**Background**
Sports shops and hire parks want jumping stilts for adults: a pair of sprung stilts, fixed to the feet and lower legs, for running and jumping on firm, level ground. Riders weigh 70 to 90 kg, wear their own sports shoes and put the stilts on while sitting on a high seat. We plan 2,000 pairs a year.

**Goals**
- At least 240 mm of sprung travel under each foot.
- A 90 kg rider who drops 0.2 m on to one stilt with stiff legs does not reach the end of the travel.
- Up to the end of the travel, one stilt pushes back with no more than 3,000 N.
- The leg is held just under the knee, at any height from 350 to 500 mm above the foot's support, and the height is reset with a hand tool.
- An owner can change a spring with ordinary spanners.
- 500 hours of running and jumping.

**Constraints**
- Foot's support no more than 550 mm above the ground, unloaded.
- No more than 5 kg a stilt.
- Shoe heels up to 80 mm wide; legs up to 110 mm wide under the knee.
- Landing load of 2,700 N on one stilt, three times the rider's weight.
- 300 N forward at the knee, at any height setting.
- Outdoor use from -10 to 40 °C, with rain, grit and sun.

We are a general sporting-goods maker with metalworking, plastics, composites and textile departments. Outside firms supply castings, forgings, extrusions, heat treatment, surface finishes and standard hardware.

# The design

## What a landing asks for

A 90 kg rider weighs 883 N. A 0.2 m drop with 240 mm of travel releases 883 × 0.44 = 389 J. A linear spring that ends at 3,000 N stores only 360 J in 240 mm, so the force should rise early and then flatten.

The 2,700 N landing sizes the frame. The 300 N at the knee sizes the leg support.

## Where the energy goes

| Choice | Sized at the brief's limits | Verdict |
|---|---|---|
| Steel coil under the foot | Linear, so 286 mm and 429 J; at 700 MPa shear it stores 1.55 J/cm³: 2.2 kg | Takes nearly half the mass, and needs a slide that works in grit |
| Steel leaf | 389 J at 800 MPa, 0.52 J/cm³: 5.9 kg | Heavier than the whole stilt |
| Glass-epoxy leaf | 389 J at 500 MPa, 1 J/cm³: about 0.8 kg | Chosen |
| Foot platform cantilevered from the upright | 362 Nm at the heel; 163 MPa in a 30 × 35 × 2 tube before any hole | Loses to two stays, which cut the peak to 128 Nm |
| Sole fixed straight to the leaf | No link, but the leaf alone must steer the sole | Loses to a link and a folding hoof |

The leaf is a bow behind the leg, pivoted at the top of the upright and at the hoof. I expect 1,080 N at 70 mm, 2,200 N at 200 mm, and 2,710 N and 445 J at the stop. A straight-line spring to the same point would store 373 J.

## Steering the sole straight up

The link (282 mm between pivots) hangs from the foot base. The hoof channel (225 mm) joins it at an axle. At full stroke the link swings 36° and the hoof folds 74° against it. That lifts the sole about 275 mm and moves it under 40 mm lengthwise.

A roller on the axle bears on a 1 mm PET wear strip, glued to the bow's hollow face, and lets the spring shift. A rubber pad behind the spring takes up the play. The sole is a 60 mm radius, so it rolls as the hoof turns.

At the end of the stroke a 30 mm rubber buffer on the link meets a 16 mm block on the spring, which limits the spring's strain.

## A bow with even stress

The plies run lengthwise inside one wrap of 0.1 mm glass cloth, which binds the edges where the widening cuts across them. It is pressed within the spring's thickness, so even if it carried nothing it would cost only 3 × 0.2 / 13.9 = 4% of the force. Thickness goes from 10.5 mm at the ends to 15.4 mm near the roller and 13.9 mm at the middle. The bow widens to about 50 mm above the hoof, where it has room.

With about 485 cm³, the average stress at the stop is √(6 × 42,000 × 445 / 485) ≈ 480 MPa. I estimate a peak near 530 MPa, half the laminate's 1,050 MPa.

The spring is drilled only at its ends, for two M6 bolts each. Steel brackets are bedded there in epoxy so that they can't fret the plies.

## Holding the foot without a heavy upright

At full stroke the load line lies 160 mm ahead of the top pivot. Moments about that pivot put 2,700 × 160 / 454 ≈ 950 N of compression in the link. The top pivot then carries about 2,600 N, of which 914 N pushes the upright back.

- **Upright:** 914 × 140 = 128 Nm at the stay bolt, and 128,000 / 2,186 = 59 MPa nominal. Holes in its front and back to save weight would see about 80 MPa, so it has none.
- **Stays:** about 1,680 N each. Nuts above and below the cross bar let them push as well as pull, and set the upright square.
- **Cross bar:** 1,640 × 54.5 / 573 = 156 MPa at the base's wall.

## Pivots that stay tight and still turn

An M8 bolt clamps a 43.6 mm sleeve between the outer ears. The inner piece with its bush flanges (and, at the narrower upright, two 3 mm nylon washers) is 43 mm wide, so the joint keeps 0.6 mm of end play with the bolt fully tight. The sleeve has 0.1 mm of running play.

The axle's bushes end flush with the hoof's inner walls. This leaves 35 mm clear, and the spring lifts out with all bushes in place.

## Fitting different legs

A bent 16 mm tube forms the padded knee hoop. It slides 140 mm down and 70 mm up in two clamps, whose four screws are reached from behind. At the top setting each leg sees 150 × 227 / 275 = 124 MPa.

A webbing strap with a clasp closes the hoop. Ratchet buckles and toothed straps hold toe and instep, and a cup holds the heel.

## Materials and processes at 4,000 stilts a year

| Pieces | Material | Process, and what it asks |
|---|---|---|
| Leaf spring | Glass-epoxy, 55% fibre | Plies wrapped in glass cloth and hot-pressed in a mould, drilled in a jig; smooth taper and draft |
| Foot base | 6061-T6, 3 mm | Laser-cut, bent soft, solution-treated and aged, then reamed; 3 mm inside radius, which annealed sheet takes |
| Link, buffer bridge | 5052-H32, 3 mm | Laser-cut and bent; one thickness, 3 mm inside radius |
| Hoof channel, sole plate | 5052-H32, 3 and 4 mm | Pressed and rolled, welded, then the bush seats reamed |
| Upright | 6061-T6 box tube | Sawn, drilled, reamed and milled |
| Spring brackets; tube clamps | S355, 4 and 2 mm | Blanked and pressed, plated; laser-cut and formed, powder coated |
| Stays; cross bar | S355 rod; C45 bar | Eye hammered flat, thread rolled; sawn and milled |
| Knee bar | 6061-T6 tube | Bent soft, then aged; straights between the bends |
| Clamp plate, calf spacer, strike block | 6061-T6 | Sawn from extrusion or bar, drilled as needed |
| Pivot sleeves; rollers | Stainless 303; acetal | Turned |
| Deck, heel cup, calf plate | PA6-GF30 | Injection moulded; even walls, 0.6° draft |
| Sole; elastic pad | EPDM; natural rubber | Die-cut; compression moulded |
| Toe and instep straps; toothed straps | PP; TPU | Die-cut and formed hot; injection moulded |

Bought: bushes, buffer, set collars, buckles, clasp, tube plugs, rivets and all fasteners.

## Order of assembly

1. Weld the sole plate to the hoof; add sole, pad and bushes.
2. Bolt and bond the brackets to the spring, and glue on the wear strip and strike block. Pin it into the hoof, then fit the roller and the axle's sleeve.
3. Fit cross bar, collars and stays to the base. Bolt on the upright and set it square.
4. Add clamp plate, calf spacer, clamps and calf rest.
5. Pin the link under the base, then join the spring and hoof at the axle and top pivot.
6. Screw on deck, heel cup and bindings. Slide in the knee bar.

## Does it meet the brief?

| Target | Verdict |
|---|---|
| Travel 240 mm | Met: about 275 mm |
| 0.2 m drop | To be tested: 445 / 883 − 0.275 = 0.23 m, or 427 / 883 − 0.275 = 0.21 m if the spring's wrap carries nothing |
| 3,000 N at most | To be tested: 2,710 N expected |
| Support under 550 mm | Met: 475 mm, 479 mm inside the heel cup |
| 5 kg a stilt | To be tested: about 4.7 kg as modelled, with the laminate at 1.94 g/cm³; the program's 8.9 kg a pair counts the spring as lighter bakelite. That leaves only 0.3 kg for thicker clamps |
| Knee 350 to 500 mm | Met: the hoop's front reaches 323 to 533 mm, its sides 344 to 554 mm; a 5 mm hex key resets it |
| Heel 80 mm, leg 110 mm | Met: 93 and 124 mm |
| 2,700 N landing | To be tested: with all of it on the toe, I estimate 160 MPa in the base. That is the low end of 5052-H32's yield, so the base is 6061-T6: 240 / 160 = 1.5 on yield |
| 300 N at the knee | Missed: the tube is safe, but the clamps hold by friction and their window corners are too highly stressed in 2 mm sheet. A load test must find the thickness that lasts, and the screw torque that still closes it on the tube without slip |
| Spring change | Met: a 5 mm hex key frees the knee bar, which must slide out first; then three pivot bolts, 13 mm spanners |
| 500 hours | To be tested: the spring's life isn't shown. Glass-epoxy keeps about 40% of its static strength at a million cycles, here 420 MPa, and the stop brings 530 MPa. The stress in ordinary running must be worked out before release, and the bow given more volume if it is too high. Weight-saving holes in the upright's front and back would have little life to spare at 80 MPa. Without them, the worst hole there is the clamp plate's lower one, at 914 × 115 / 1,877 = 56 MPa from bending, plus 2,440 / 218 = 11 MPa from the top pivot's upward pull. Its life at 67 MPa has still to be calculated, with the hole's notch factor |
| Outdoor use | To be tested: natural rubber would craze in sun, so the sole is EPDM. It is a wear part, and must be tested for wear, wet grip and its glued bond to the sole plate, since EPDM is hard to glue. Cold, rain and grit are open too: plain PP turns brittle near 0 °C, so the straps need a sun-stabilised grade that stays tough at -10 °C, and the unsealed bushes need a wear test in wet grit |

I see three more weak spots. The hoof clears the ground by only about 17 mm at full stroke, so rough ground is out. The stay bolts and lower bracket bolts must stay tight, or their holes fatigue early. The manual has them tried with a spanner, at intervals that the 500-hour test shows to be safe. The spring's widening cuts across some plies, so even with their wrap its edges need watching for splits in the cycle test.

The model below doesn't have the thicker knee clamps yet, and release waits for them.

design.py (build123d, millimetres) builds the pieces and their assembly, and ends with product, the parts list, where each made piece names the folder of its shop programs. Its other words: bodies: what moves as one, the first standing still; show: about six seconds of the product at work; stands: false if it is held, hung or bolted down; yearly: how many are made in a year; spec: the ratings, loads, sizes and flows of such a product. Part 1 of 2:

FILE: design.py
"""A pair of jumping stilts. In a stilt's own frame the toe points to -x, the upright stands on the z axis and the sole touches z = 0."""
from math import atan2, cos, degrees, radians, sin, tan

from build123d import *


# Side view, as (x, z)
top_pivot = Vector(0, 848)
link_pivot = Vector(-208, 435)
foot_pivot = Vector(-189, 49)
sole_centre = Vector(-197, 60)
heel_bolt = Vector(0, 452)
cross_bar = Vector(-124, 448)
stay_bolt = Vector(0, 708)  # on the upright's centre line, where its bending stress is least

# Aluminium sheet: link, hoof channel, base and buffer bridge
sheet, bend_r = 3, 3
corner = sheet + bend_r
inner_w = 35  # inside the hoof channel and the base; across the upright
outer_w = inner_w + 2 * sheet
ear_gap = outer_w + 2.6  # inside the link and the spring brackets

# Pivots: an M8 bolt, drawn to 12 Nm, clamps a sleeve that turns in two bushes
m5_hole, m6_hole, m8_hole = 5.5, 6.6, 8.4
sleeve_d, sleeve_bore = 11.95, 8.2
seat_d, bush_d, bush_bore, bush_l, flange_d, flange_t = 14, 14.05, 12.05, 6, 20, 1  # ISO 3547 flanged bush 12 x 14 x 7, in an H7 seat
axle_bush_l = sheet  # flush inside the hoof channel, so that the spring lifts out between its walls
roller_d, roller_bore, roller_l = 16, 12.3, inner_w - 1
washer5_t, washer_t, clinch_hole = 1, 1.6, 8.7

# Leaf spring, for riders of 70 to 90 kg: 1080 N at 70 mm, 2200 N at 200 mm, and 2710 N and 445 J at the buffer
laminate = "unidirectional E-glass in epoxy, 55% fibre by volume, laid lengthwise inside a 0.1 mm wrap of glass cloth: 42 GPa, 1050 MPa"
foot_angle, top_angle, spring_r = 35, 119, 535
end_t, end_w, overhang, spring_draft = 10.5, 29, (42, 32), 0.8
bow_t = [12.3, 14.3, 15.4, 14.9, 14.1, 13.9, 13.6, 13.5, 12.9, 11.9, 10.9]  # in equal steps up the bow, graded for an even stress
bow_w, widening, widening_r = 44, (262, 410, 520, 780), 800  # the plan at the chord; with its draft the bow swells to 50 above the hoof
strip_t, strip_w, strip_arc = 1, 28, 7
axle_angle = -40  # round the spring's centre

# Full stroke, in degrees: the link swings, the hoof folds, and the spring bows as if about one point
stroke, fold, bow, bow_at = 36, 74, 58, Vector(67, 359)

# Spring bracket
steel, steel_r = 4, 4
bracket_depth, bracket_ear, band_w, band_pitch, notch_depth = 19, 11, 18, 42, 6
strike_l, strike_w, strike_h = 22, 25, 16

# Hoof
sole_r, sole_t, plate_t, sole_w, sole_arc = 60, 8, 4, 60, (-138, -17)
floor_r, floor_centre, floor_arc = 521, Vector(-454, 466), (-52.8, -29.8)
hoof_ear, hoof_neck, hoof_top_r, hoof_toe = 14, Vector(-73, 156), 620, -151
pad_l, pad_w, pad_t, pad_angle = 14, 28, (6.4, 4), -31.05  # elastic pad

# Link, from its upper pivot: x along it, z toward its web
link_web, link_ear, link_front, web_ends = 11, 12, -19, (38, 24)
belly = [(14, -19.5), (112, -29), (165, -21)]
link_holes = [(97, -11, 20), (126, -10, 15), (155, -9, 15), (184, -8, 14), (213, -8, 14), (242, -8, 14)]
bridge_l, bridge_h, bridge_from, buffer_at, buffer_d, buffer_h, buffer_stud, access_at, access_d = 96, 14, 4, 54, 25, 30, 18, 74, 18  # a long buffer, to spare the spring
bridge_holes = [(x, y, 5) for x in (16, 40) for y in (-14, 14)]

# Frame
upright_d, upright_wall, upright_foot = 30, 2, 439
notch_w, notch_z, notch_r = (14, inner_w - 2 * upright_wall), (845, 816), 6  # front and back
spacer_d, frame_spacer_l = seat_d - 0.05, inner_w - upright_wall
hole_d, side_holes = 18, range(502, 686, 61)  # none in the front and back, where the bending stress is greatest
base_top, base_toe, base_low, toe_depth, base_ear = 465, -305, 427, 14, 12
bar_d, bar_hole, collar_d, collar_l, set_screw_l = 18, 18.03, 32, 14, 6  # bright bar, h9, in reamed holes, between two DIN 705 collars
bar_l, stay_y, bar_flats, seat_in, seat_out = 168, 75, 12, 9, 13
stay_d, stay_tail, stay_thread, stay_neck, stay_r, eye_l, eye_end = 8, 28, 48, 26, 20, 22, 10
eye_t, eye_w, eye_blend = 0.4 * stay_d, 1.96 * stay_d, 1.2 * stay_d

# Knee bar and its clamps
tube_d, tube_wall, tube_y, tube_end, tube_r = 16, 2, 48, 638, 48
knee_z, knee_down, knee_up, dip, splay, hoop_x = 978, 140, 70, 11, 14, 140  # the hoop is 124 clear between its pads
hoop_flat = 24  # between the hoop's two bends, for the bender's clamp
foam_d, foam_from, foam_round = 38, 103, 7
clamp_z, clamp_h, clamp_t, clamp_r, clamp_slit, clamp_leg, clamp_y, clamp_pitch = 751, 60, 2, 2, 1.5, 29, 28, 36
window_at, window_arc, window_h, window_r = 145, 55, 12, 3
clamp_bore = tube_d + 0.02  # as tightened; it springs open a few tenths when slack
wing_w, wing_t, groove_w, groove_depth = 96, 11, inner_w + 0.4, 3
tube_x = upright_d / 2 - groove_depth - clamp_t - tube_d / 2
calf_z, calf_w, calf_h, calf_t, calf_rim, calf_pad_t = 739, 90, 102, 3, 2, 6
block_t, calf_boss, calf_pitch, cheek_t = 12, 3, 18, 2.5
webbing_w, webbing_t, rivet_at, rivet_d, rivet_hole = 25, 1.5, foam_from - 14, 4.8, 4.9
webbing_end, webbing_fold, webbing_tail, clasp_bar, lock_pitch = 6.5, 11, 62, 4, 7
clasp_split, clasp_tongue, clasp_pull, strap_pad = 11, 23, 20, (74, 32, 6)

# Deck and heel cup
deck_t, deck_h, deck_toe, deck_w, heel_x, heel_w, waist = 4, 10, -322, 110, -73, 100, (-175, -122)
rib_t, deck_rib, rib_x, draft_angle, skirt_h, lug_w, grip_x = 2, 3, range(-288, -40, 20), 0.6, 27, 48, range(-275, -140, 15)
deck_screws, heel_screws, csk_d = (-288, -248), (-88, -48), 11.3
cup_h, cup_wall, cup_floor, cup_front, cup_ribs = 72, 2.7, 3.5, -120, range(-60, 61, 20)  # it takes a heel 93 wide
deck_top = base_top + deck_h

# Bindings. x, z: the strap's screws; flare: how far its legs lean out; leg, tail: its two straight lengths;
# lined: how far its pad covers them; lean: how far it leans forward on each stilt
strap_t, strap_w, strap_end, strap_r, lining_t, lining_over, strap_pitch = 2, 20, 10, 25, 5, 2, 13
ladder_t, ladder_w, tooth_pitch, tooth_h, ladder_over = 2, 18, 4, 1.2, 38
buckle_t, buckle_l, buckle_w, post_d, pawl_pin, pawl_lift = 4, 44, 26, 7, Vector(-10, 9), 30
toe = dict(x=-215, z=453, span=deck_w, flare=-20, leg=43, tail=28, w=36, taper=22, lined=(26, 6), holes=1, buckle=36, lean=(14, 10), window=0)
instep = dict(x=-74, z=458, span=heel_w, flare=1, leg=108, tail=30, w=52, taper=38, lined=(38, 34), holes=4, buckle=96, lean=(30, 25), window=32)
lens_at, lens_half, lens_tip = 0.35, 0.33, 4

second, second_turn = (170, 514), 4


on_z, under_z = (Align.CENTER, Align.CENTER, Align.MIN), (Align.CENTER, Align.CENTER, Align.MAX)


def way(angle):
    return Vector(cos(radians(angle)), sin(radians(angle)))


def side(point, angle=0):
    """The place at a point of the side view, with its x axis raised by angle."""
    return Pos(point.X, 0, point.Y) * Rot(0, -angle, 0)


def spring_face(depth):
    """Lower end, corner and upper end of the two straight ends of the spring, at a depth under its hollow face."""
    low = foot_pivot + way(foot_angle + 90) * (bracket_depth - depth)
    high = top_pivot + way(top_angle - 90) * (bracket_depth - end_t + depth)
    reach = (high - low).cross(way(top_angle)).Z / sin(radians(top_angle - foot_angle))
    return low - way(foot_angle) * overhang[0], low + way(foot_angle) * reach, high + way(top_angle) * overhang[1]


spring_centre = spring_face(-spring_r)[1]
axle = spring_centre + way(axle_angle) * (spring_r - strip_t - roller_d / 2)
link_l = (axle - link_pivot).length
link_angle = degrees(atan2((axle - link_pivot).Y, (axle - link_pivot).X))
belly_angle = degrees(atan2(belly[1][1] - belly[0][1], belly[1][0] - belly[0][0]))
plate_r = sole_r - sole_t - plate_t
bracket_places = [side(foot_pivot, foot_angle), side(top_pivot, top_angle + 180)]
link_place = side(link_pivot, link_angle)
bridge_place = link_place * side(Vector(belly[0]), belly_angle) * Pos(bridge_from + bridge_l / 2, 0, -corner) * Rot(180, 0, 0)
stay_reach = (stay_bolt - cross_bar).length
stay_angle = degrees(atan2((stay_bolt - cross_bar).Y, (stay_bolt - cross_bar).X))
stay_out = stay_y - inner_w / 2 - stay_d / 2
stay_splay = degrees(atan2(stay_out, stay_reach - stay_neck))
hoop_r = (tube_y - hoop_flat / 2) * cos(radians(splay)) + hoop_x * sin(radians(splay))
hoop_place = Pos(tube_x, 0, knee_z) * Rot(0, -dip, 0)
hoop_tangent = Vector(-hoop_x, hoop_flat / 2) + way(90 - splay) * hoop_r
hoop_steps = [(90 + splay, hoop_r), hoop_flat, (90 + splay, hoop_r)]
arm_place = Pos(0, tube_y) * Rot(0, 0, -splay)


def u_section(width, top, t, r):
    """The web of a channel with its two bends, across y; the web's outside is at z = top, and the walls hang down."""
    with BuildSketch(Plane.YZ) as section:
        with Locations((0, top - t - r)):
            SlotOverall(width, 2 * (t + r))
            SlotOverall(width - 2 * t, 2 * r, mode=Mode.SUBTRACT)
            Rectangle(width, t + r, align=(Align.CENTER, Align.MAX), mode=Mode.SUBTRACT)
    return section.sketch


def walls(outline, gap, t):
    """Two walls of one outline, gap apart."""
    return [extrude(Plane.XZ.offset(y) * outline, t, dir=(0, -1, 0), mode=Mode.PRIVATE) for y in (gap / 2, -gap / 2 - t)]


def ring(outside, bore, length):
    with BuildPart() as part:
        Cylinder(outside / 2, length)
        Hole(bore / 2)
        chamfer(part.edges().filter_by(GeomType.CIRCLE), 0.3)
    return part.part


def shell(radius, t, width, angles):
    """A piece of a cylinder about y, from radius outward."""
    with BuildPart() as part:
        with BuildSketch(side(Vector(0, 0), angles[0]) * Plane.XY):
            with Locations((radius + t / 2, 0)):
                Rectangle(t, width)
        revolve(axis=Axis((0, 0, 0), (0, -1, 0)), revolution_arc=angles[1] - angles[0])
    return part.part


def spring_back(run_out=0):
    """The side view of the spring's back, with its straight ends drawn on by run_out."""
    low, _, high = spring_face(end_t)
    step = (top_angle - foot_angle) / (len(bow_t) + 1)
    points = [spring_centre + way(foot_angle - 90 + k * step) * (spring_r + t) for k, t in enumerate([end_t, *bow_t, end_t])]
    with BuildLine(mode=Mode.PRIVATE) as back:
        Line(low - way(foot_angle) * run_out, points[0])
        Spline(points, tangents=(way(foot_angle), way(top_angle)))
        Line(points[-1], high + way(top_angle) * run_out)
    return back.wire()


def make_leaf_spring(drilled=True):
    """A bow of glass-epoxy plies, laid lengthwise, wrapped in glass cloth and pressed in a hot mould: thickest at the roller, where it must fit the channel, and widest at its middle."""
    hollow, back = spring_face(0), spring_back()
    chord = hollow[2] - hollow[0]
    level = side(hollow[0], degrees(atan2(chord.Y, chord.X))) * Plane.XY
    edge = list(zip((-end_t, *widening, chord.length + end_t), (end_w, end_w, bow_w, bow_w, end_w, end_w)))
    with BuildPart() as part:
        with BuildSketch(Plane.XZ):
            with BuildLine():
                FilletPolyline(*hollow, radius=spring_r)
                add(back)
                Line(hollow[0], back @ 0)
                Line(hollow[2], back @ 1)
            make_face()
        extrude(amount=bow_w, both=True)
        for depth in (0, spring_r):
            with BuildSketch(level.offset(-depth)):
                with BuildLine():
                    half = FilletPolyline(*[(x, w / 2 + depth * tan(radians(spring_draft))) for x, w in edge], radius=widening_r)
                    mirror(about=Plane.XZ)
                    for end in (half @ 0, half @ 1):
                        Line(end, (end.X, -end.Y))
                make_face()
        loft(mode=Mode.INTERSECT)
        if drilled:
            with Locations(*band_places(bracket_depth)):
                Hole(m6_hole / 2, 2 * end_t)
    return part.part


def band_places(height):
    return [place * Pos(x, 0, height) for place in bracket_places for x in (-band_pitch / 2, band_pitch / 2)]


def bracket_wall():
    top, half = bracket_depth - steel_r, (band_pitch + band_w) / 2
    with BuildSketch() as wall:
        with BuildLine():
            for x in (-half, half):
                edge = Line((x, top), (x, top - notch_depth))
                slope = PointArcTangentLine(edge @ 1, CenterArc((0, 0), bracket_ear, 0, 360, mode=Mode.PRIVATE), Side.RIGHT if x < 0 else Side.LEFT)
            ThreePointArc(slope @ 1, (0, -bracket_ear), (-(slope @ 1).X, (slope @ 1).Y))
            Line((-half, top), (half, top))
        make_face()
        with Locations((0, top)):
            RectangleRounded(band_pitch - band_w, 2 * notch_depth, notch_depth - 1, mode=Mode.SUBTRACT)
        Circle(m8_hole / 2, mode=Mode.SUBTRACT)
    return wall.sketch


def make_spring_bracket():
    """Two bands over the spring, and an ear on each side for the pivot."""
    section, wall = u_section(ear_gap + 2 * steel, bracket_depth + steel, steel, steel_r), bracket_wall()
    with BuildPart() as part:
        add(walls(wall, ear_gap, steel))
        for x in (-band_pitch / 2, band_pitch / 2):
            extrude(Pos(x, 0, 0) * section, band_w / 2, both=True)
            with Locations((x, 0, bracket_depth)):
                Hole(m6_hole / 2)
    return part.part


def make_strike_block():
    """Stands on the spring between the bands of the lower bracket. The buffer lands on it before the spring is overstrained"""
    with BuildPart() as part:
        Box(strike_l, strike_w, strike_h, align=on_z)
    return part.part


def hoof_wall():
    heel, head = (floor_centre + way(a) * (floor_r - corner) for a in floor_arc)
    toe_end, ear_top, ear_front = sole_centre + way(hoof_toe) * plate_r, axle + way(55) * hoof_ear, axle + way(160) * hoof_ear
    with BuildSketch() as wall:
        with BuildLine():
            RadiusArc(heel, head, corner - floor_r)
            Line(head, ear_top)
            RadiusArc(ear_top, ear_front, -hoof_ear)
            TangentArc(ear_front, hoof_neck, tangent=way(250))
            RadiusArc(hoof_neck, toe_end, hoof_top_r)
            Polyline(toe_end, sole_centre + Vector(0, -plate_r / 2), heel)
        make_face()
        with BuildLine():
            rim = CenterArc(sole_centre, plate_r, hoof_toe, -hoof_toe)
            Line(rim @ 0, rim @ 1)
        make_face()
    return wall.sketch


def make_hoof_channel():
    section, wall = side(floor_centre, floor_arc[0] - 90) * u_section(outer_w, floor_r, sheet, bend_r), hoof_wall()
    with BuildPart() as part:
        add(walls(wall, inner_w, sheet))
        revolve(section.face(), Axis(side(floor_centre).position, (0, -1, 0)), floor_arc[1] - floor_arc[0])
        with Locations(*[side(p) * Rot(90, 0, 0) for p in (foot_pivot, axle)]):
            Hole(seat_d / 2)
    return part.part


def make_sole_plate():
    return shell(plate_r, plate_t, sole_w, sole_arc)


def make_sole():
    return shell(sole_r - sole_t, sole_t, sole_w, sole_arc)


def make_wear_strip():
    return shell(spring_r - strip_t, strip_t, strip_w, (-strip_arc / 2, strip_arc / 2))


def make_elastic_pad():
    """A wedge, squeezed between the spring and the channel's floor"""
    with BuildPart() as part:
        with BuildSketch(Plane.XZ):
            Polygon((-pad_l / 2, 0), (pad_l / 2, 0), (pad_l / 2, pad_t[1]), (-pad_l / 2, pad_t[0]), align=None)
        extrude(amount=pad_w / 2, both=True)
        fillet(part.edges().filter_by(Axis.Z), 2)
    return part.part


def link_wall():
    top = link_web - corner
    with BuildSketch() as wall:
        Polygon((0, -link_ear), *belly, (link_l - 35, link_front), (link_l, -link_ear), (link_l, link_ear), (link_l - web_ends[1] + 8, top), (link_l - web_ends[1], top), (web_ends[0], top), (web_ends[0] - 10, top - 4), (18, top - 4), (0, link_ear), align=None)
        with Locations((0, 0), (link_l, 0)):
            Circle(link_ear)
        for x, z, d in link_holes:
            with Locations((x, z)):
                Circle(d / 2, mode=Mode.SUBTRACT)
    return wall.sketch


def make_link():
    section, wall = u_section(ear_gap + 2 * sheet, link_web, sheet, bend_r), link_wall()
    with BuildPart() as part:
        add(walls(wall, ear_gap, sheet))
        extrude(Pos(web_ends[0], 0, 0) * section, link_l - sum(web_ends), dir=(1, 0, 0))
        with Locations(*[Pos(x, 0, 0) * Rot(90, 0, 0) for x in (0, link_l)]):
            Hole(m8_hole / 2)
        with Locations((access_at, 0, link_web)):
            Hole(access_d / 2)  # for a socket on the buffer's nut
    return part.part


bridge_gap = ear_gap + 2 * sheet + 0.2


def bridge_wall():
    return Pos(0, -corner) * Rectangle(bridge_l, bridge_h - corner, align=(Align.CENTER, Align.MAX))


def make_buffer_bridge():
    section, wall = u_section(bridge_gap + 2 * sheet, 0, sheet, bend_r), bridge_wall()
    with BuildPart() as part:
        add(walls(wall, bridge_gap, sheet))
        extrude(section, bridge_l / 2, both=True)
        with Locations((buffer_at - bridge_l / 2, 0, 0)):
            Hole(m6_hole / 2)
        for x, y, d in bridge_holes:
            with Locations((x, y)):
                Hole(d / 2)
    return part.part


def base_wall():
    top, x = base_top - corner, link_pivot.X
    with BuildSketch() as wall:
        Polygon((base_toe, top), (base_toe, base_top - toe_depth), (x - 35, link_pivot.Y + 5), (x - base_ear, link_pivot.Y), (x + 38, link_pivot.Y + 3),
                (cross_bar.X - 4, base_low), (cross_bar.X + 15, base_low), (-2 * base_ear, base_low + 8), (0, heel_bolt.Y - base_ear), (0, heel_bolt.Y + base_ear), (-base_ear, top), align=None)
        with Locations(link_pivot, heel_bolt):
            Circle(base_ear)
    return wall.sketch


base_web_end = -upright_d / 2 - 5
base_holes = [(link_pivot, seat_d), (cross_bar, bar_hole), (heel_bolt, m8_hole)]


def make_foot_base():
    """Bent as annealed sheet, then solution-treated and aged to T6"""
    section, wall = u_section(outer_w, base_top, sheet, bend_r), base_wall()
    with BuildPart() as part:
        add(walls(wall, inner_w, sheet))
        extrude(Pos(base_toe, 0, 0) * section, base_web_end - base_toe, dir=(1, 0, 0))
        for point, d in base_holes:
            with Locations(side(point) * Rot(90, 0, 0)):
                Hole(d / 2)
        with Locations(*[(x, 0, base_top) for x in deck_screws + heel_screws]):
            Hole(m5_hole / 2, sheet)
    return part.part


upright_side_holes = [(top_pivot, seat_d), (stay_bolt, m8_hole), (heel_bolt, m8_hole), *[(Vector(0, z), hole_d) for z in side_holes]]
spacer_seats = (heel_bolt, stay_bolt)
clamp_rows = (clamp_z - clamp_pitch / 2, clamp_z + clamp_pitch / 2)


def make_upright():
    with BuildPart() as part:
        with BuildSketch(Plane.XY.offset(upright_foot)):
            RectangleRounded(upright_d, inner_w, upright_wall)
            Rectangle(upright_d - 2 * upright_wall, inner_w - 2 * upright_wall, mode=Mode.SUBTRACT)
        extrude(amount=top_pivot.Y + upright_d / 2 - upright_foot)
        with BuildSketch(Plane.XZ):
            with Locations(top_pivot):
                Rectangle(upright_d, upright_d, align=(Align.CENTER, Align.MIN))
                Circle(upright_d / 2, mode=Mode.SUBTRACT)
        extrude(amount=inner_w, both=True, mode=Mode.SUBTRACT)
        for point, d in upright_side_holes:
            with Locations(side(point) * Rot(90, 0, 0)):
                Hole(d / 2)
        with Locations(*[near(point, inner_w / 2) for point in spacer_seats]):
            Hole(seat_d / 2, upright_wall)
        with Locations(*[Pos(0, 0, z) * Rot(0, 90, 0) for z in clamp_rows]):
            Hole(m6_hole / 2)
        for sign, width, z in zip((-1, 1), notch_w, notch_z):  # room for the spring and its nuts
            with BuildSketch(Plane.YZ.offset(sign * (upright_d - upright_wall) / 2)):
                with Locations((0, z)):
                    RectangleRounded(width, 80, notch_r, align=(Align.CENTER, Align.MIN))
            extrude(amount=upright_wall / 2, both=True, mode=Mode.SUBTRACT)
    return part.part


def make_pivot_sleeve():
    """Clamped between the outer ears of a pivot"""
    return ring(sleeve_d, sleeve_bore, ear_gap)


def make_frame_spacer():
    """Pushed in through the upright's near wall; its bolt clamps the far wall and can't crush the tube"""
    return ring(spacer_d, sleeve_bore, frame_spacer_l)


def make_roller():
    return ring(roller_d, roller_bore, roller_l)


def make_bush(length):
    """Bought, steel with a PTFE lining; pressed into an inner wall, and its flange is shut in by the outer ear"""
    with BuildPart() as part:
        Cylinder(flange_d / 2, flange_t, align=on_z)
        Cylinder(bush_d / 2, length, align=under_z)
        chamfer(part.edges().sort_by(Axis.Z)[0], 0.4)
        Hole(bush_bore / 2)
    return part.part


stay_axes = [Rot(0, 0, turn) * Pos(0, stay_y, 0) * Rot(stay_splay, 0, 0) for turn in (0, 180)]
upper_seats = [place * Pos(0, 0, bar_flats / 2) for place in stay_axes]
lower_seats = [place * Rot(0, 180, 0) * Pos(0, 0, bar_flats / 2) for place in stay_axes]


def make_cross_bar():
    """Along y, and stiff enough to spare the stays' threads from bending. Each stay passes through it between two nuts, so that it pushes as well as pulls."""
    with BuildPart() as part:
        Cylinder(bar_d / 2, bar_l, rotation=(90, 0, 0))
        with Locations(*upper_seats, *lower_seats), Locations((0, (seat_out - seat_in) / 2)):
            Box(2 * bar_d, seat_in + seat_out, bar_d, align=on_z, mode=Mode.SUBTRACT)
        with Locations(*stay_axes):
            Hole(m8_hole / 2, bar_d)
    return part.part


def make_collar():
    """Bought; its set screw lies along x."""
    with BuildPart() as part:
        add(ring(collar_d, bar_d + 0.05, collar_l))
        with Locations(Pos(collar_d / 2, 0) * Rot(0, 90, 0)):
            Hole(3, collar_d / 2)
    return part.part


def make_set_screw():
    with BuildPart() as part:
        Cylinder(3, set_screw_l, align=under_z)
        chamfer(part.edges().sort_by(Axis.Z)[0], 0.6)
        with BuildSketch():
            RegularPolygon(1.5, 6, major_radius=False)
        extrude(amount=-2.5, mode=Mode.SUBTRACT)
    return part.part


stay_points = [Vector(0, 0, eye_end), Vector(0, 0, -stay_neck), Vector(0, stay_out, -stay_reach) + Vector(0, sin(radians(stay_splay)), -cos(radians(stay_splay))) * stay_tail]

def make_stay():
    """Hangs from its eye, which is hammered flat flush with the -y side"""
    root = eye_end - eye_l
    with BuildPart() as part:
        with BuildLine():
            FilletPolyline((0, 0, root - eye_blend), *stay_points[1:], radius=stay_r)
        with BuildSketch(Plane.XY.offset(root - eye_blend)):
            Circle(stay_d / 2)
        sweep()
        with BuildSketch(Plane.XY.offset(root - eye_blend)):
            Circle(stay_d / 2)
        with BuildSketch(Plane.XY.offset(root)) as flat:
            with Locations((0, (eye_t - stay_d) / 2)):
                SlotOverall(eye_w, eye_t)
        loft()
        extrude(flat.sketch, eye_l)
        with Locations(Rot(90, 0, 0)):
            Hole(m8_hole / 2)
    return part.part


def knee_points():
    """One leg of the knee bar: its end, the corner of its bend and where the hoop begins."""
    return [Vector(tube_x, tube_y, tube_end), Vector(tube_x, tube_y, knee_z), (hoop_place * Pos(hoop_tangent)).position]

def make_knee_bar():
    left, front = knee_points(), hoop_place * route(hoop_tangent, 180 - splay, hoop_steps)
    right = [Vector(p.X, -p.Y, p.Z) for p in left]
    with BuildPart() as part:
        with BuildLine():
            FilletPolyline(*left, radius=tube_r)
            add(front)
            FilletPolyline(*right[::-1], radius=tube_r)
        with BuildSketch(Plane(left[0])):
            Circle(tube_d / 2)
            Circle(tube_d / 2 - tube_wall, mode=Mode.SUBTRACT)
        sweep()
        with Locations(*rivet_places):
            Hole(rivet_hole / 2, tube_d / 2)
    return part.part


arm_places = [hoop_place * Rot(turn, 0, 0) * arm_place for turn in (0, 180)]
rivet_places = [arm * Pos(-rivet_at, -tube_d / 2) * Rot(90, 0, 0) for arm in arm_places]


def hoop_line():
    start = (arm_place * Pos(-foam_from, 0)).position
    arm = (hoop_tangent - start).length
    return route(start, 180 - splay, [arm, *hoop_steps, arm])


def make_knee_sleeve():
    line = hoop_line()
    with BuildPart() as part:
        with BuildSketch(Plane(line @ 0, z_dir=line % 0)):
            Circle(foam_d / 2)
            Circle(tube_d / 2, mode=Mode.SUBTRACT)
        sweep(path=line)
        fillet([face.outer_wire().edge() for face in part.faces().filter_by(GeomType.PLANE)], foam_round)
    return part.part


def route(start, heading, steps):
    """The middle line of a strip seen on edge. Each step is a straight length, or a bend: (angle, radius)."""
    point, direction, edges = Vector(start), way(heading), []
    for step in steps:
        edges += (JernArc(point, direction, step[1], step[0]) if isinstance(step, tuple) else Line(point, point + direction * step)).edges()
        point, direction = edges[-1] @ 1, edges[-1] % 1
    return Wire(edges)


def strip(line, t, width):
    with BuildPart() as part:
        with BuildSketch(Plane(line @ 0, (0, 0, 1), line % 0)):
            Rectangle(width, t)
        sweep(path=line)
    return part.part


# Each half of the knee strap starts with a hem, lies along an arm of the hoop, turns across it and passes round a bar of the clasp
fold_r, wrap_r = (washer_t + webbing_t) / 2, (clasp_bar + webbing_t) / 2
webbing_start = (webbing_fold, 0), 180
webbing_steps = [webbing_fold + webbing_end, (180, fold_r), webbing_end + 12, (splay - 90, 10), 24, (180, wrap_r)]
sewn_steps, adjusting_steps = [*webbing_steps, 22], [*webbing_steps, lock_pitch, (-180, wrap_r), webbing_tail]
webbing_place = Pos(-rivet_at, -(tube_d + webbing_t) / 2)
clasp_at = (arm_place * webbing_place * route(*webbing_start, webbing_steps)).edges()[-1].arc_center


def make_knee_strap(steps):
    """Hemmed round a washer, bar-tacked and riveted inside an arm of the hoop"""
    webbing = strip(route(*webbing_start, steps), webbing_t, webbing_w)
    with BuildPart() as part:
        add(webbing)
        with Locations(Rot(90, 0, 0)):
            Hole(rivet_hole / 2, 3 * webbing_t)
    return part.part


def make_knee_clasp(plug):
    """Bought side-release buckle: the socket, or the plug that slides out of it and locks the strap on two bars"""
    with BuildPart() as part:
        with Locations((1.2, 0)):
            Box(9, 2 * clasp_at.Y - 12, webbing_w + 7)
        fillet(part.edges().filter_by(Axis.Y), 3)
        bars = [(0, -clasp_at.Y), (0, clasp_at.Y), (2 * wrap_r, clasp_at.Y + lock_pitch)]
        with BuildSketch(Plane.XY.offset(webbing_w / 2 + 0.5), Plane.XY.offset(-webbing_w / 2 - 3.5)):
            with BuildLine():
                Polyline(*bars)
            trace(line_width=clasp_bar + 1)
            with Locations(*bars):
                Circle(clasp_bar / 2 + 1)
        extrude(amount=3)
        with Locations(*bars):
            Cylinder(clasp_bar / 2, webbing_w + 2)
        split(bisect_by=Plane.XZ.offset(-clasp_split), keep=Keep.BOTTOM if plug else Keep.TOP)
        play = 0 if plug else 0.3
        with Locations((1.2, clasp_split)):
            Box(5 + play, clasp_tongue + play, webbing_w + play, align=(Align.CENTER, Align.MAX, Align.CENTER), mode=Mode.ADD if plug else Mode.SUBTRACT)
    return part.part


def make_strap_pad():
    """Lies between the clasp and the leg"""
    with BuildPart() as part:
        with BuildSketch():
            RectangleRounded(*strap_pad[:2], 8)
        extrude(amount=strap_pad[2])
    return part.part


def make_tube_plug():
    """Bought plug for the ends of the knee bar, drawn without its gripping ribs"""
    with BuildPart() as part:
        Cylinder(tube_d / 2 - 0.2, 1.5, align=on_z)
        Cylinder(tube_d / 2 - tube_wall + 0.02, 10, align=under_z)
    return part.part


def make_blind_rivet():
    with BuildPart() as part:
        Cylinder(8, 1.5, align=on_z)
        Cylinder(rivet_d / 2, 12, align=under_z)
    return part.part


clamp_wrap, clamp_foot = (clamp_bore + clamp_t) / 2, clamp_r + clamp_t / 2
clamp_steps = [clamp_leg, (270, clamp_wrap), clamp_wrap - clamp_t - clamp_slit - clamp_foot, (-90, clamp_foot), clamp_leg - clamp_wrap - clamp_foot]


def make_tube_clamp():
    """A band round a leg of the knee bar, which stands on z. Two screws at 3 Nm, put in from behind, draw its tails together across the slit"""
    band = strip(route((clamp_wrap, -clamp_leg), 90, clamp_steps), clamp_t, clamp_h)
    with BuildPart() as part:
        add(band)
        with Locations(*[Pos(0, 0, z) * Rot(0, 0, window_at - window_arc / 2) for z in (-clamp_pitch / 2, clamp_pitch / 2)]):
            Cylinder(tube_d, window_h, window_arc, align=(Align.MIN, Align.MIN, Align.CENTER), mode=Mode.SUBTRACT)
        fillet(part.edges(Select.LAST).filter_by(GeomType.LINE).filter_by(Plane.XY), window_r)
        with Locations(Plane.YZ), Locations((clamp_y - tube_y, 0)), GridLocations(0, clamp_pitch, 1, 2):
            Hole(m6_hole / 2)
        with Locations(Plane.YZ), Locations((clamp_y - tube_y, 0, (clamp_bore - clamp_t) / 2 - clamp_slit)), GridLocations(0, clamp_pitch, 1, 2):
            Hole(clinch_hole / 2, clamp_t)
    return part.part


def make_clinch_nut():
    with BuildPart() as part:
        Cylinder(5.5, 4, align=on_z)
        Cylinder(clinch_hole / 2, 0.9, align=under_z)
        Hole(3)
    return part.part


wing_half = [(0, groove_w / 2), (-groove_depth, groove_w / 2), (-groove_depth, wing_w / 2), (0, wing_w / 2), (wing_t - groove_depth, clamp_y + 8)]
wing_section = [*[(x, -y) for x, y in wing_half], *wing_half[::-1]]
wing_holes = [(y, z - clamp_z) for y in (-clamp_y, 0, clamp_y) for z in clamp_rows]


def make_clamp_plate():
    """Carries both tube clamps. The back of the upright lies in its groove, at x = 0"""
    with BuildPart() as part:
        with BuildSketch():
            Polygon(*wing_section, align=None)
        extrude(amount=clamp_h / 2, both=True)
        with Locations(Plane.YZ), Locations(*wing_holes):
            Hole(m6_hole / 2)
    return part.part


pitches = {5: 0.8, 6: 1}
block_taps = [*[(0, z - clamp_z, 6) for z in clamp_rows], *[(x, 0, 5) for x in (-calf_pitch / 2, calf_pitch / 2)]]


def make_calf_spacer():
    """A tapped block on the front of the upright. Two M6 bolts at 7 Nm squeeze the upright's side walls between it and the clamp plate"""
    with BuildPart() as part:
        Box(inner_w, clamp_h, block_t, align=under_z)
        for x, y, d in block_taps:
            with Locations((x, y)):
                Hole(d / 2)
    return part.part


def make_calf_plate():
    """Its face is at z = 0. It stands on the calf spacer, and its two screws hold nothing else"""
    with BuildPart() as part:
        with BuildSketch(Plane.XY.offset(-calf_t)):
            RectangleRounded(calf_w, calf_h, 3 + calf_rim)
        extrude(amount=calf_t)
        with BuildSketch():
            RectangleRounded(calf_w, calf_h, 3 + calf_rim)
            RectangleRounded(calf_w - 2 * calf_rim, calf_h - 2 * calf_rim, 3, mode=Mode.SUBTRACT)
        extrude(amount=calf_rim, taper=draft_angle)
        screws = [(x, clamp_z - calf_z) for x in (-calf_pitch / 2, calf_pitch / 2)]
        with BuildSketch(Plane.XY.offset(-calf_t)):
            with Locations(*screws):
                Circle(6)
            with Locations((0, clamp_z - calf_z)), GridLocations(0, clamp_h / 2 - 6, 1, 3):
                Rectangle(inner_w + cheek_t, rib_t)
        extrude(amount=-calf_boss)
        fillet([edge for face in part.faces().filter_by_position(Axis.Z, -calf_t, -calf_t) for wire in face.inner_wires() for edge in wire.edges()], 1)
        with BuildSketch(Plane.XY.offset(-calf_t)):  # two cheeks straddle the calf spacer
            with Locations((0, clamp_z - calf_z)), GridLocations(inner_w + cheek_t + 0.4, 0, 2, 1):
                Rectangle(cheek_t, clamp_h - 4)
        extrude(amount=-calf_boss - block_t, taper=draft_angle)
        with Locations(*screws):
            CounterSinkHole(m5_hole / 2, csk_d / 2, counter_sink_angle=90)
    return part.part


def make_calf_pad():
    with BuildPart() as part:
        with BuildSketch():
            RectangleRounded(calf_w - 2 * calf_rim - 0.4, calf_h - 2 * calf_rim - 0.4, 3)
        extrude(amount=calf_pad_t)
    return part.part


def heel_outline(inset, front):
    with BuildSketch() as outline:
        with Locations((heel_x, 0)):
            Circle(heel_w / 2 - inset)
            split(bisect_by=Plane.YZ.offset(heel_x))
            Rectangle(heel_x - front, heel_w - 2 * inset, align=(Align.MAX, Align.CENTER))
    return outline.sketch


def deck_lugs():
    """The two lugs under the deck that take the toe strap."""
    drop = deck_top - toe["z"] - deck_t
    with BuildPart() as part:
        with BuildSketch(Plane.XY.offset(-deck_t)):
            with Locations((toe["x"], 0)), GridLocations(0, deck_w - deck_t, 1, 2):
                Rectangle(lug_w + 1, deck_t)
        extrude(amount=-2 * drop, taper=draft_angle)
        with BuildSketch(Plane.XZ) as outline:
            with Locations((toe["x"], -deck_t)):
                Trapezoid(lug_w, drop + strap_end, 58, rotation=180, align=(Align.CENTER, Align.MIN))
            fillet(outline.vertices().group_by(Axis.Y)[0], strap_end)
        extrude(amount=deck_w, both=True, mode=Mode.INTERSECT)
    return part.part


def make_deck(drilled=True):
    """Its top is at z = 0."""
    half = [(heel_x, heel_w / 2), (waist[1], heel_w / 2), (waist[0], deck_w / 2), (deck_toe, deck_w / 2)]
    under, skirt, lugs = Plane.XY.offset(-deck_t), heel_outline(0, waist[1] + 8), deck_lugs()
    with BuildSketch() as plan:
        with BuildLine():
            FilletPolyline(*half, *[(x, -y) for x, y in half[::-1]], radius=14)
            ThreePointArc((heel_x, -heel_w / 2), (heel_x + heel_w / 2, 0), half[0])
        make_face()
    with BuildSketch(Plane.XY.offset(-deck_h)) as pockets:
        add(plan.sketch)
        offset(amount=-deck_rib)
        with Locations(*[(x, 0) for x in rib_x]):
            Rectangle(deck_rib, deck_w, mode=Mode.SUBTRACT)
        with Locations((rib_x[-1], 0)), GridLocations(0, outer_w - 2 * corner - deck_rib, 1, 2):
            Rectangle(-deck_toe, deck_rib, align=(Align.MAX, Align.CENTER), mode=Mode.SUBTRACT)
        with Locations(*[(x, 0) for x in deck_screws + heel_screws]):
            Circle(6, mode=Mode.SUBTRACT)
        fillet(pockets.vertices().filter_by_position(Axis.X, rib_x[-2], 0), 2)
    with BuildPart() as hollows:
        extrude(pockets.sketch, deck_h - deck_t, dir=(0, 0, 1), taper=draft_angle)
        fillet(hollows.edges().group_by(Axis.Z)[-1], 1)
    with BuildPart() as ribbed:
        extrude(under * plan.sketch, deck_t, dir=(0, 0, 1), taper=draft_angle)
        extrude(under * plan.sketch, deck_h - deck_t, dir=(0, 0, -1), taper=draft_angle)
        add(hollows.part, mode=Mode.SUBTRACT)
    with BuildPart() as part:
        extrude(under * skirt, skirt_h - deck_t, dir=(0, 0, -1), taper=draft_angle)
        extrude(Plane.XY.offset(-skirt_h) * heel_outline(deck_t - 0.3, waist[0]), skirt_h - deck_t, dir=(0, 0, 1), taper=draft_angle, mode=Mode.SUBTRACT)
        with BuildSketch(Plane.XZ):
            Polygon((waist[1] + 8, -deck_h), (waist[1], -deck_h), (waist[1], -skirt_h), (heel_x - 22, -skirt_h), align=None)
        extrude(amount=deck_w, both=True, mode=Mode.SUBTRACT)
        with BuildSketch(Plane.YZ):  # the skirt straddles the base
            Polygon((-outer_w / 2 - 1, -deck_h), (-outer_w / 2 - 3, -skirt_h), (outer_w / 2 + 3, -skirt_h), (outer_w / 2 + 1, -deck_h), align=None)
        extrude(amount=deck_toe, mode=Mode.SUBTRACT)
        add([ribbed.part, lugs])
        with BuildSketch():
            with Locations(*[(x, y) for x in grip_x for y in (-26, 26)]):
                SlotOverall(32, 3, rotation=90)
        extrude(amount=0.8)
        with Locations(*[(x, 0) for x in deck_screws]):
            CounterSinkHole(m5_hole / 2, csk_d / 2, counter_sink_angle=90)
        with Locations(*[(x, 0) for x in heel_screws]):
            Hole(m5_hole / 2)
        if drilled:
            with Locations(*[Pos(b["x"], 0, b["z"] - deck_top) * Rot(90, 0, 0) for b in (toe, instep)]):
                Hole(m5_hole / 2)
    return part.part


def make_heel_cup():
    outside, inside = heel_outline(0, cup_front), heel_outline(cup_wall, cup_front - 10)
    with BuildPart() as room:
        extrude(Plane.XY.offset(cup_h) * inside, cup_h - cup_floor, dir=(0, 0, -1), taper=draft_angle)
        fillet(room.edges().group_by(Axis.Z)[0], cup_floor / 2)
    with BuildPart() as part:
        extrude(outside, cup_h, dir=(0, 0, 1), taper=draft_angle)
        for angle in cup_ribs:
            with BuildSketch(Pos(heel_x, 0) * Rot(0, 0, angle) * Plane.XY):
                with Locations((heel_w / 2 + 1, 0)):
                    Rectangle(8, rib_t + 1)
            extrude(amount=cup_h - 5, taper=draft_angle)
        add(room.part, mode=Mode.SUBTRACT)
        with BuildSketch(Plane.XZ):
            with BuildLine():
                FilletPolyline((cup_front - 1, 9), (heel_x - 4, 22), (heel_x + 12, cup_h - 1), (0, cup_h - 1), radius=14)
                Polyline((0, cup_h - 1), (0, 2 * cup_h), (cup_front - 1, 2 * cup_h), (cup_front - 1, 9))
            make_face()
        extrude(amount=heel_w, both=True, mode=Mode.SUBTRACT)
        with Locations(*[(x, 0, cup_floor) for x in heel_screws]):
            CounterSinkHole(m5_hole / 2, csk_d / 2, counter_sink_angle=90)
    return part.part


# A binding's own frame: x across the foot toward the buckle, y up from its two screws
def strap_foot(binding):
    """The middle line of a strap from its screwed end to where its leg begins, on the side away from the buckle."""
    return (-(binding["span"] + strap_t) / 2, -strap_end), 90, [strap_end + deck_top - binding["z"] + 1, (binding["flare"], strap_r)]


def arch(binding, inset):
    """Start, heading and steps of the arch over the foot. It is a little tighter than the span, to pass under the buckle."""
    flare = binding["flare"]
    start = route(*strap_foot(binding)) @ 1 + way(90 + flare) * binding["leg"]
    tuck = (strap_t + buckle_t) / (1 + cos(radians(2 * flare)))
    return start + way(flare) * inset, 90 + flare, [(-180 - 2 * flare, -start.X / cos(radians(flare)) - tuck - inset)]


def strap_leg(length, width, taper, narrow):
    """A flat leg along x, which narrows over its first length taper."""
    with BuildSketch() as leg:
        half = [(0, width / 2), (taper, narrow / 2), *[(length, narrow / 2)] * (length > taper)]
        Polygon(*[(x, -y) for x, y in half], *half[::-1], align=None)
    return leg.sketch


def arched(line, t, width, legs):
    """A strip on line, with a flat leg at each end."""
    top = strip(line, t, width)
    with BuildPart() as part:
        add(top)
        for leg, plane in zip(legs, leg_planes(line)):
            extrude(plane * leg, t / 2, both=True)
    return part.part


def leg_planes(line):
    return [Plane(line @ end, way_out, way_out.cross(Vector(0, 0, 1))) for end, way_out in ((0, -(line % 0)), (1, line % 1))]


def ladder_place(binding):
    """Where the straight part of the toothed strap begins: x up the leg, z outward."""
    start = route(*strap_foot(binding)) @ 1
    return Plane((-start.X, start.Y), way(90 - binding["flare"]), way(-binding["flare"])).location


def post_at(binding):
    """How far down the strap's tail the buckle's post stands."""
    return leg_planes(route(*arch(binding, 0)))[1].to_local_coords((ladder_place(binding) * Pos(binding["buckle"], 0)).position).X


def strap_legs(binding):
    adjusting = [Pos(binding["leg"] - 6 - k * strap_pitch, 0) * Circle(m5_hole / 2) for k in range(binding["holes"])]
    return [strap_leg(binding["leg"], binding["w"], binding["taper"], strap_w) - adjusting,
            strap_leg(binding["tail"], binding["w"], binding["tail"], buckle_w) - Pos(post_at(binding), 0) * Circle(post_d / 2 + 0.1)]


def lining_legs(binding):
    width = binding["w"] + 2 * lining_over
    leg, tail = binding["lined"]
    return [strap_leg(leg, width, leg, strap_w + 8), strap_leg(tail, width, tail, buckle_w + 2) - Pos(post_at(binding), 0) * Circle(6)]


def lens(binding, count):
    """The window in a strap through which its pad shows: (share of the way along the arch, width)."""
    spread = [2 * k / (count - 1) - 1 for k in range(count)]
    return [(lens_at + lens_half * u, binding["window"] - (binding["window"] - lens_tip) * u * u) for u in spread]


def make_strap(binding):
    line = route(*arch(binding, 0))
    top = arched(line, strap_t, binding["w"], strap_legs(binding))
    foot, screw = strip(route(*strap_foot(binding)), strap_t, strap_w), Vector(strap_foot(binding)[0][0], 0)
    with BuildPart() as part:
        add([top, foot])
        with BuildSketch(Plane(screw, (0, 1, 0), (1, 0, 0))):
            Rectangle(strap_end, strap_w, align=(Align.MAX, Align.CENTER))
            Circle(strap_end, mode=Mode.SUBTRACT)
            Circle(m5_hole / 2)
        extrude(amount=strap_t, both=True, mode=Mode.SUBTRACT)
        if binding["window"]:
            for u, width in lens(binding, 9):
                with BuildSketch(Plane(line @ u, (0, 0, 1), line % u)):
                    Rectangle(width, 3 * strap_t)
            loft(mode=Mode.SUBTRACT)
    return part.part


def make_lining(binding):
    return arched(route(*arch(binding, (strap_t + lining_t) / 2)), lining_t, binding["w"] + 2 * lining_over, lining_legs(binding))


def ladder_line(binding):
    foot = strap_foot(binding)[2][0]
    return route((binding["buckle"] + ladder_over, 0), 180, [binding["buckle"] + ladder_over, (-binding["flare"], strap_r), foot])


def make_ladder(binding):
    """The toothed strap, along x with its teeth toward z."""
    line = Plane.XZ * ladder_line(binding)
    blank, screw = Rot(90, 0, 0) * strip(ladder_line(binding), ladder_t, ladder_w), line @ 1 - (line % 1) * strap_end
    with BuildPart() as part:
        add(blank)
        with BuildSketch(Plane.XZ):
            with Locations(*[(binding["buckle"] + k * tooth_pitch, ladder_t / 2) for k in range(2 - binding["buckle"] // tooth_pitch, 9)]):
                Polygon((0, 0), (tooth_pitch, 0), (0.5, tooth_h), (0, tooth_h), align=None)
        extrude(amount=ladder_w / 2 - 2, both=True)
        with BuildSketch(Plane.XY.offset(screw.Z)):
            with Locations((screw.X, 0)):
                Rectangle(2 * strap_end, 2 * ladder_w, align=(Align.MAX, Align.CENTER))
                Circle(ladder_w / 2, mode=Mode.SUBTRACT)
                Circle(3.1)
        extrude(amount=strap_end, both=True, mode=Mode.SUBTRACT)
    return part.part


def make_buckle():
    """Bought ratchet buckle: the base, with a tapped steel post through the strap."""
    floor = -ladder_t / 2
    with BuildPart() as part:
        with BuildSketch(Plane.XZ):
            with BuildLine():
                FilletPolyline((-buckle_l / 2, floor - buckle_t), (-buckle_l / 2, 11), (-8, 17), (buckle_l / 2, 7), (buckle_l / 2, floor - buckle_t), radius=6)
                Line((-buckle_l / 2, floor - buckle_t), (buckle_l / 2, floor - buckle_t))
            make_face()
        extrude(amount=buckle_w / 2, both=True)
        with Locations((0, 0, floor)):
            Box(buckle_l, ladder_w + 1, buckle_l, align=on_z, mode=Mode.SUBTRACT)
        with Locations(side(pawl_pin)):
            Cylinder(2, buckle_w + 2, rotation=(90, 0, 0))
        with Locations((0, 0, floor - buckle_t)):
            Cylinder(post_d / 2, strap_t, align=under_z)
            Hole(2.5, buckle_t)
    return part.part


def make_buckle_lever():
    """The buckle's sprung lever; its pawl stands behind a tooth."""
    root = ladder_t / 2 + 0.1
    with BuildPart() as part:
        with BuildSketch(Plane.XZ):
            Polygon((-10, 4), (-3, root + tooth_h), (-0.6, root + 0.2), (0, root + 0.2), (0, 5), (16, 10), (27, 17), (26, 19), (13, 15), (-10, 15), align=None)
            with Locations(pawl_pin):
                Circle(6)
                Circle(2.1, mode=Mode.SUBTRACT)
        extrude(amount=ladder_w / 2, both=True)
    return part.part


def make_buffer():
    """Bought rubber buffer with an M6 stud. Its tip lands on the strike block."""
    with BuildPart() as part:
        Cone(buffer_d / 2, 0.4 * buffer_d, buffer_h, align=on_z)
        fillet(part.edges().sort_by(Axis.Z)[-1], 4)
        Cylinder(3, buffer_stud, align=under_z)
    return part.part


def make_hex_bolt(d, length, flats, head):
    with BuildPart() as part:
        with BuildSketch():
            RegularPolygon(flats / 2, 6, major_radius=False)
        extrude(amount=head)
        Cylinder(d / 2, length, align=under_z)
    return part.part


def make_round_screw(d, length, head_d, head, key, crowned=0.5):
    with BuildPart() as part:
        Cylinder(head_d / 2, head, align=on_z)
        fillet(part.edges().sort_by(Axis.Z)[-1], crowned)
        Cylinder(d / 2, length, align=under_z)
        with BuildSketch(Plane.XY.offset(head)):
            RegularPolygon(key / 2, 6, major_radius=False)
        extrude(amount=-head * 0.55, mode=Mode.SUBTRACT)
    return part.part


def make_countersunk_screw(length):
    with BuildPart() as part:
        Cone(2.5, 5.6, 3.1, align=under_z)
        Cylinder(2.5, length, align=under_z)
        with BuildSketch():
            RegularPolygon(1.5, 6, major_radius=False)
        extrude(amount=-2, mode=Mode.SUBTRACT)
    return part.part


def make_nut(d, flats, height, collar=0):
    with BuildPart() as part:
        with BuildSketch():
            RegularPolygon(flats / 2, 6, major_radius=False)
        extrude(amount=height)
        Cylinder(flats * 0.45, height + collar, align=on_z)
        Hole(d / 2)
    return part.part


def make_washer(bore, outside, t):
    with BuildPart() as part:
        Cylinder(outside / 2, t, align=on_z)
        Hole(bore / 2)
    return part.part


def near(point, y):
    """On the axis through a point of the side view, y to the near side, facing out."""
    return side(point) * Rot(90, 0, 0) * Pos(0, 0, y)


def far(point, y):
    return side(point) * Rot(-90, 0, 0) * Pos(0, 0, y)


def behind(place, depth):
    """On the axis of a screw's place, at a depth under its head, facing the other way."""
    return place * Pos(0, 0, -depth) * Rot(180, 0, 0)


washed = [1, 2, 5, 6]  # the M8 bolts that have a washer: all but those of the steel brackets

def places(n):
    """Where the copies of each piece lie in stilt n. The buckles of the two stilts face each other."""
    home, hand = Location(), (1, -1)[n]
    pivots = [(link_pivot, outer_w, sheet), (axle, outer_w, sheet), (foot_pivot, outer_w, steel), (top_pivot, inner_w, steel)]
    bolted = [(point, ear_gap / 2 + t) for point, _, t in pivots] + [(heel_bolt, outer_w / 2), (stay_bolt, inner_w / 2 + eye_t)]
    bar, buffer = side(cross_bar, stay_angle - 90), bridge_place * Pos(buffer_at - bridge_l / 2, 0)
    block = Plane((-upright_d / 2 - block_t, 0, clamp_z), (0, -1, 0), (-1, 0, 0)).location
    calf = block * Pos(0, calf_z - clamp_z, calf_boss + calf_t)
    wing = Pos(upright_d / 2, 0, clamp_z)
    clasp = hoop_place * Pos(clasp_at.X, 0)
    collars = [bar * face(Vector(0, 0), (outer_w + collar_l) / 2) for face in (near, far)]
    spring_bolts = band_places(bracket_depth + steel)
    wing_seats = [wing * Pos(wing_t - groove_depth, y, z) * Rot(0, 90, 0) for y, z in wing_holes]
    plate_washers, clamp_heads = wing_seats[2:4], wing_seats[:2] + wing_seats[4:]
    calf_heads = [calf * Pos(x, clamp_z - calf_z, -0.05) for x in (-calf_pitch / 2, calf_pitch / 2)]
    bindings = [side(Vector(b["x"], b["z"]), b["lean"][n]) * Plane((0, 0, 0), (0, hand, 0), (hand, 0, 0)).location for b in (toe, instep)]
    ladders = [place * ladder_place(b) for place, b in zip(bindings, (toe, instep))]
    buckles = [place * Pos(b["buckle"], 0) for place, b in zip(ladders, (toe, instep))]
    buckle_washers = [behind(p, ladder_t / 2 + buckle_t + strap_t) for p in buckles]
    strap_washers = [face(Vector(b["x"], b["z"]), b["span"] / 2 + strap_t) for b in (toe, instep) for face in (near, far)]
    return {
        "Leaf spring": [home], "Spring bracket": bracket_places, "Wear strip": [side(spring_centre, axle_angle)], "Strike block": [bracket_places[0] * Pos(0, 0, bracket_depth)],
        "Hoof channel": [home], "Sole plate": [side(sole_centre)], "Sole": [side(sole_centre)], "Roller": [near(axle, 0)],
        "Elastic pad": [side(floor_centre, pad_angle + 90) * Pos(0, 0, sheet - floor_r + 0.1)],
        "Link": [link_place], "Buffer bridge": [bridge_place], "Buffer": [buffer],
        "Foot base": [home], "Upright": [home], "Cross bar": [bar], "Collar": collars, "Set screw": [p * Pos(bar_d / 2 + set_screw_l, 0) * Rot(0, 90, 0) for p in collars],
        "Frame spacer": [near(point, upright_wall / 2) for point in spacer_seats], "Calf spacer": [block],
        "Stay": [side(stay_bolt, stay_angle - 90) * Rot(0, 0, turn) * Pos(0, (inner_w + stay_d) / 2) for turn in (0, 180)],
        "Stay nut": [bar * seat for seat in lower_seats], "Stay lock nut": [bar * seat for seat in upper_seats],
        "Bush": [face(point, width / 2) for point, width, _ in pivots if point is not axle for face in (near, far)],
        "Axle bush": [face(axle, outer_w / 2) for face in (near, far)],
        "Pivot sleeve": [near(point, 0) for point, _, _ in pivots],
        "Spacing washer": [face(top_pivot, inner_w / 2 + flange_t + 0.15) for face in (near, far)],
        "Pivot bolt": [near(*b) for b in bolted[:4]], "Frame bolt": [near(*b) for b in bolted[4:]],
        "Washer M8": [far(*bolted[k - 1]) for k in washed], "Lock nut M8": [far(point, y + washer_t * (k in washed)) for k, (point, y) in enumerate(bolted, 1)],
        "Spring bolt": spring_bolts, "Washer M6": [behind(p, steel + end_t) for p in spring_bolts] + plate_washers,
        "Lock nut M6": [*[behind(p, steel + end_t + washer_t) for p in spring_bolts], behind(buffer, sheet)],
        "Knee bar": [home], "Knee sleeve": [hoop_place], "Adjusting strap": [arm_places[0] * webbing_place], "Knee strap": [arm_places[1] * webbing_place],
        "Knee clasp": [clasp], "Clasp plug": [clasp], "Blind rivet": [p * Pos(0, 0, webbing_t + 2 * fold_r) for p in rivet_places],
        "Rivet washer": [p * Pos(0, 0, webbing_t) for p in rivet_places],
        "Strap pad": [clasp * Plane((-clasp_bar / 2 - webbing_t, -8, 0), (0, 1, 0), (-1, 0, 0)).location],
        "Tube plug": [Pos(tube_x, y, tube_end) * Rot(180, 0, 0) for y in (-tube_y, tube_y)],
        "Tube clamp": [Pos(tube_x, tube_y, clamp_z), Pos(tube_x, -tube_y, clamp_z) * Rot(180, 0, 0)],
        "Clamp plate": [wing], "Plate bolt": [p * Pos(0, 0, washer_t) for p in plate_washers],
        "Clamp screw": clamp_heads, "Clinch nut": [behind(p, wing_t + clamp_slit + 2 * clamp_t) for p in clamp_heads],
        "Calf plate": [calf], "Calf pad": [calf], "Calf screw": calf_heads,
        "Deck": [Pos(0, 0, deck_top)], "Heel cup": [Pos(0, 0, deck_top)],
        "Deck screw": [Pos(x, 0, deck_top + cup_floor * (x in heel_screws) - 0.05) for x in deck_screws + heel_screws],
        "Toe strap": bindings[:1], "Instep strap": bindings[1:], "Toe pad": bindings[:1], "Instep pad": bindings[1:],
        "Toe ladder": ladders[:1], "Instep ladder": ladders[1:], "Buckle": buckles, "Buckle lever": buckles,
        "Buckle screw": [p * Pos(0, 0, washer5_t) for p in buckle_washers],
        "Washer M5": strap_washers + buckle_washers, "Strap screw": [p * Pos(0, 0, washer5_t) for p in strap_washers],
        "Lock nut M5": [*[behind(Pos(x, 0, base_top), sheet) for x in deck_screws + heel_screws], *[behind(p, strap_t + deck_t - 0.1) for p in strap_washers]],
    }


stilts = [Location(), Pos(*second) * Rot(0, 0, second_turn)]
layout = [places(n) for n in (0, 1)]


def copies(name, piece):
    return [stilt * place * piece for stilt, found in zip(stilts, layout) for place in found[name]]


if __name__ == "__main__":
    assembly = Compound(children=[
        *copies("Foot base", make_foot_base()),  # Foot base
        *copies("Upright", make_upright()),  # Upright
        *copies("Frame spacer", make_frame_spacer()),  # Frame spacer
        *copies("Calf spacer", make_calf_spacer()),  # Calf spacer
        *copies("Cross bar", make_cross_bar()),  # Cross bar
        *copies("Collar", make_collar()),  # Collar
        *copies("Stay", make_stay()),  # Stay
        *copies("Leaf spring", make_leaf_spring()),  # Leaf spring
        *copies("Spring bracket", make_spring_bracket()),  # Spring bracket
        *copies("Wear strip", make_wear_strip()),  # Wear strip
        *copies("Strike block", make_strike_block()),  # Strike block
        *copies("Hoof channel", make_hoof_channel()),  # Hoof channel
        *copies("Sole plate", make_sole_plate()),  # Sole plate
        *copies("Sole", make_sole()),  # Sole
        *copies("Elastic pad", make_elastic_pad()),  # Elastic pad
        *copies("Roller", make_roller()),  # Roller
        *copies("Link", make_link()),  # Link
        *copies("Buffer bridge", make_buffer_bridge()),  # Buffer bridge
        *copies("Buffer", make_buffer()),  # Buffer
        *copies("Bush", make_bush(bush_l)),  # Bush
        *copies("Axle bush", make_bush(axle_bush_l)),  # Axle bush
        *copies("Pivot sleeve", make_pivot_sleeve()),  # Pivot sleeve
        *copies("Knee bar", make_knee_bar()),  # Knee bar
        *copies("Knee sleeve", make_knee_sleeve()),  # Knee sleeve
        *copies("Knee strap", make_knee_strap(sewn_steps)),  # Knee strap
        *copies("Adjusting strap", make_knee_strap(adjusting_steps)),  # Adjusting strap
        *copies("Strap pad", make_strap_pad()),  # Strap pad
        *copies("Knee clasp", make_knee_clasp(plug=False)),  # Knee clasp
        *copies("Clasp plug", make_knee_clasp(plug=True)),  # Clasp plug
        *copies("Blind rivet", make_blind_rivet()),  # Blind rivet
        *copies("Rivet washer", make_washer(5, 12.7, washer_t)),  # Rivet washer
        *copies("Tube plug", make_tube_plug()),  # Tube plug
        *copies("Tube clamp", make_tube_clamp()),  # Tube clamp
        *copies("Clamp plate", make_clamp_plate()),  # Clamp plate
        *copies("Calf plate", make_calf_plate()),  # Calf plate
        *copies("Calf pad", make_calf_pad()),  # Calf pad
        *copies("Deck", make_deck()),  # Deck
        *copies("Heel cup", make_heel_cup()),  # Heel cup
        *copies("Toe strap", make_strap(toe)),  # Toe strap
        *copies("Instep strap", make_strap(instep)),  # Instep strap
        *copies("Toe pad", make_lining(toe)),  # Toe pad
        *copies("Instep pad", make_lining(instep)),  # Instep pad
        *copies("Toe ladder", make_ladder(toe)),  # Toe ladder
        *copies("Instep ladder", make_ladder(instep)),  # Instep ladder
        *copies("Buckle", make_buckle()),  # Buckle
        *copies("Buckle lever", make_buckle_lever()),  # Buckle lever
        *copies("Pivot bolt", make_hex_bolt(8, 65, 13, 5.3)),  # Pivot bolt
        *copies("Frame bolt", make_hex_bolt(8, 55, 13, 5.3)),  # Frame bolt
        *copies("Spring bolt", make_hex_bolt(6, 25, 10, 4)),  # Spring bolt
        *copies("Plate bolt", make_hex_bolt(6, 50, 10, 4)),  # Plate bolt
        *copies("Clamp screw", make_round_screw(6, 25, 10, 6, 5)),  # Clamp screw
        *copies("Clinch nut", make_clinch_nut()),  # Clinch nut
        *copies("Set screw", make_set_screw()),  # Set screw
        *copies("Strap screw", make_round_screw(5, 16, 9.5, 2.75, 3, 2.3)),  # Strap screw
        *copies("Buckle screw", make_round_screw(5, 6, 9.5, 2.75, 3, 2.3)),  # Buckle screw
        *copies("Deck screw", make_countersunk_screw(25)),  # Deck screw
        *copies("Calf screw", make_countersunk_screw(16)),  # Calf screw
        *copies("Stay nut", make_nut(8, 13, 6.8)),  # Stay nut
        *copies("Stay lock nut", make_nut(8, 13, 4)),  # Stay lock nut
        *copies("Lock nut M8", make_nut(8, 13, 6.8, 2.4)),  # Lock nut M8
        *copies("Lock nut M6", make_nut(6, 10, 5.2, 1.8)),  # Lock nut M6
        *copies("Lock nut M5", make_nut(5, 8, 4.7, 1.5)),  # Lock nut M5
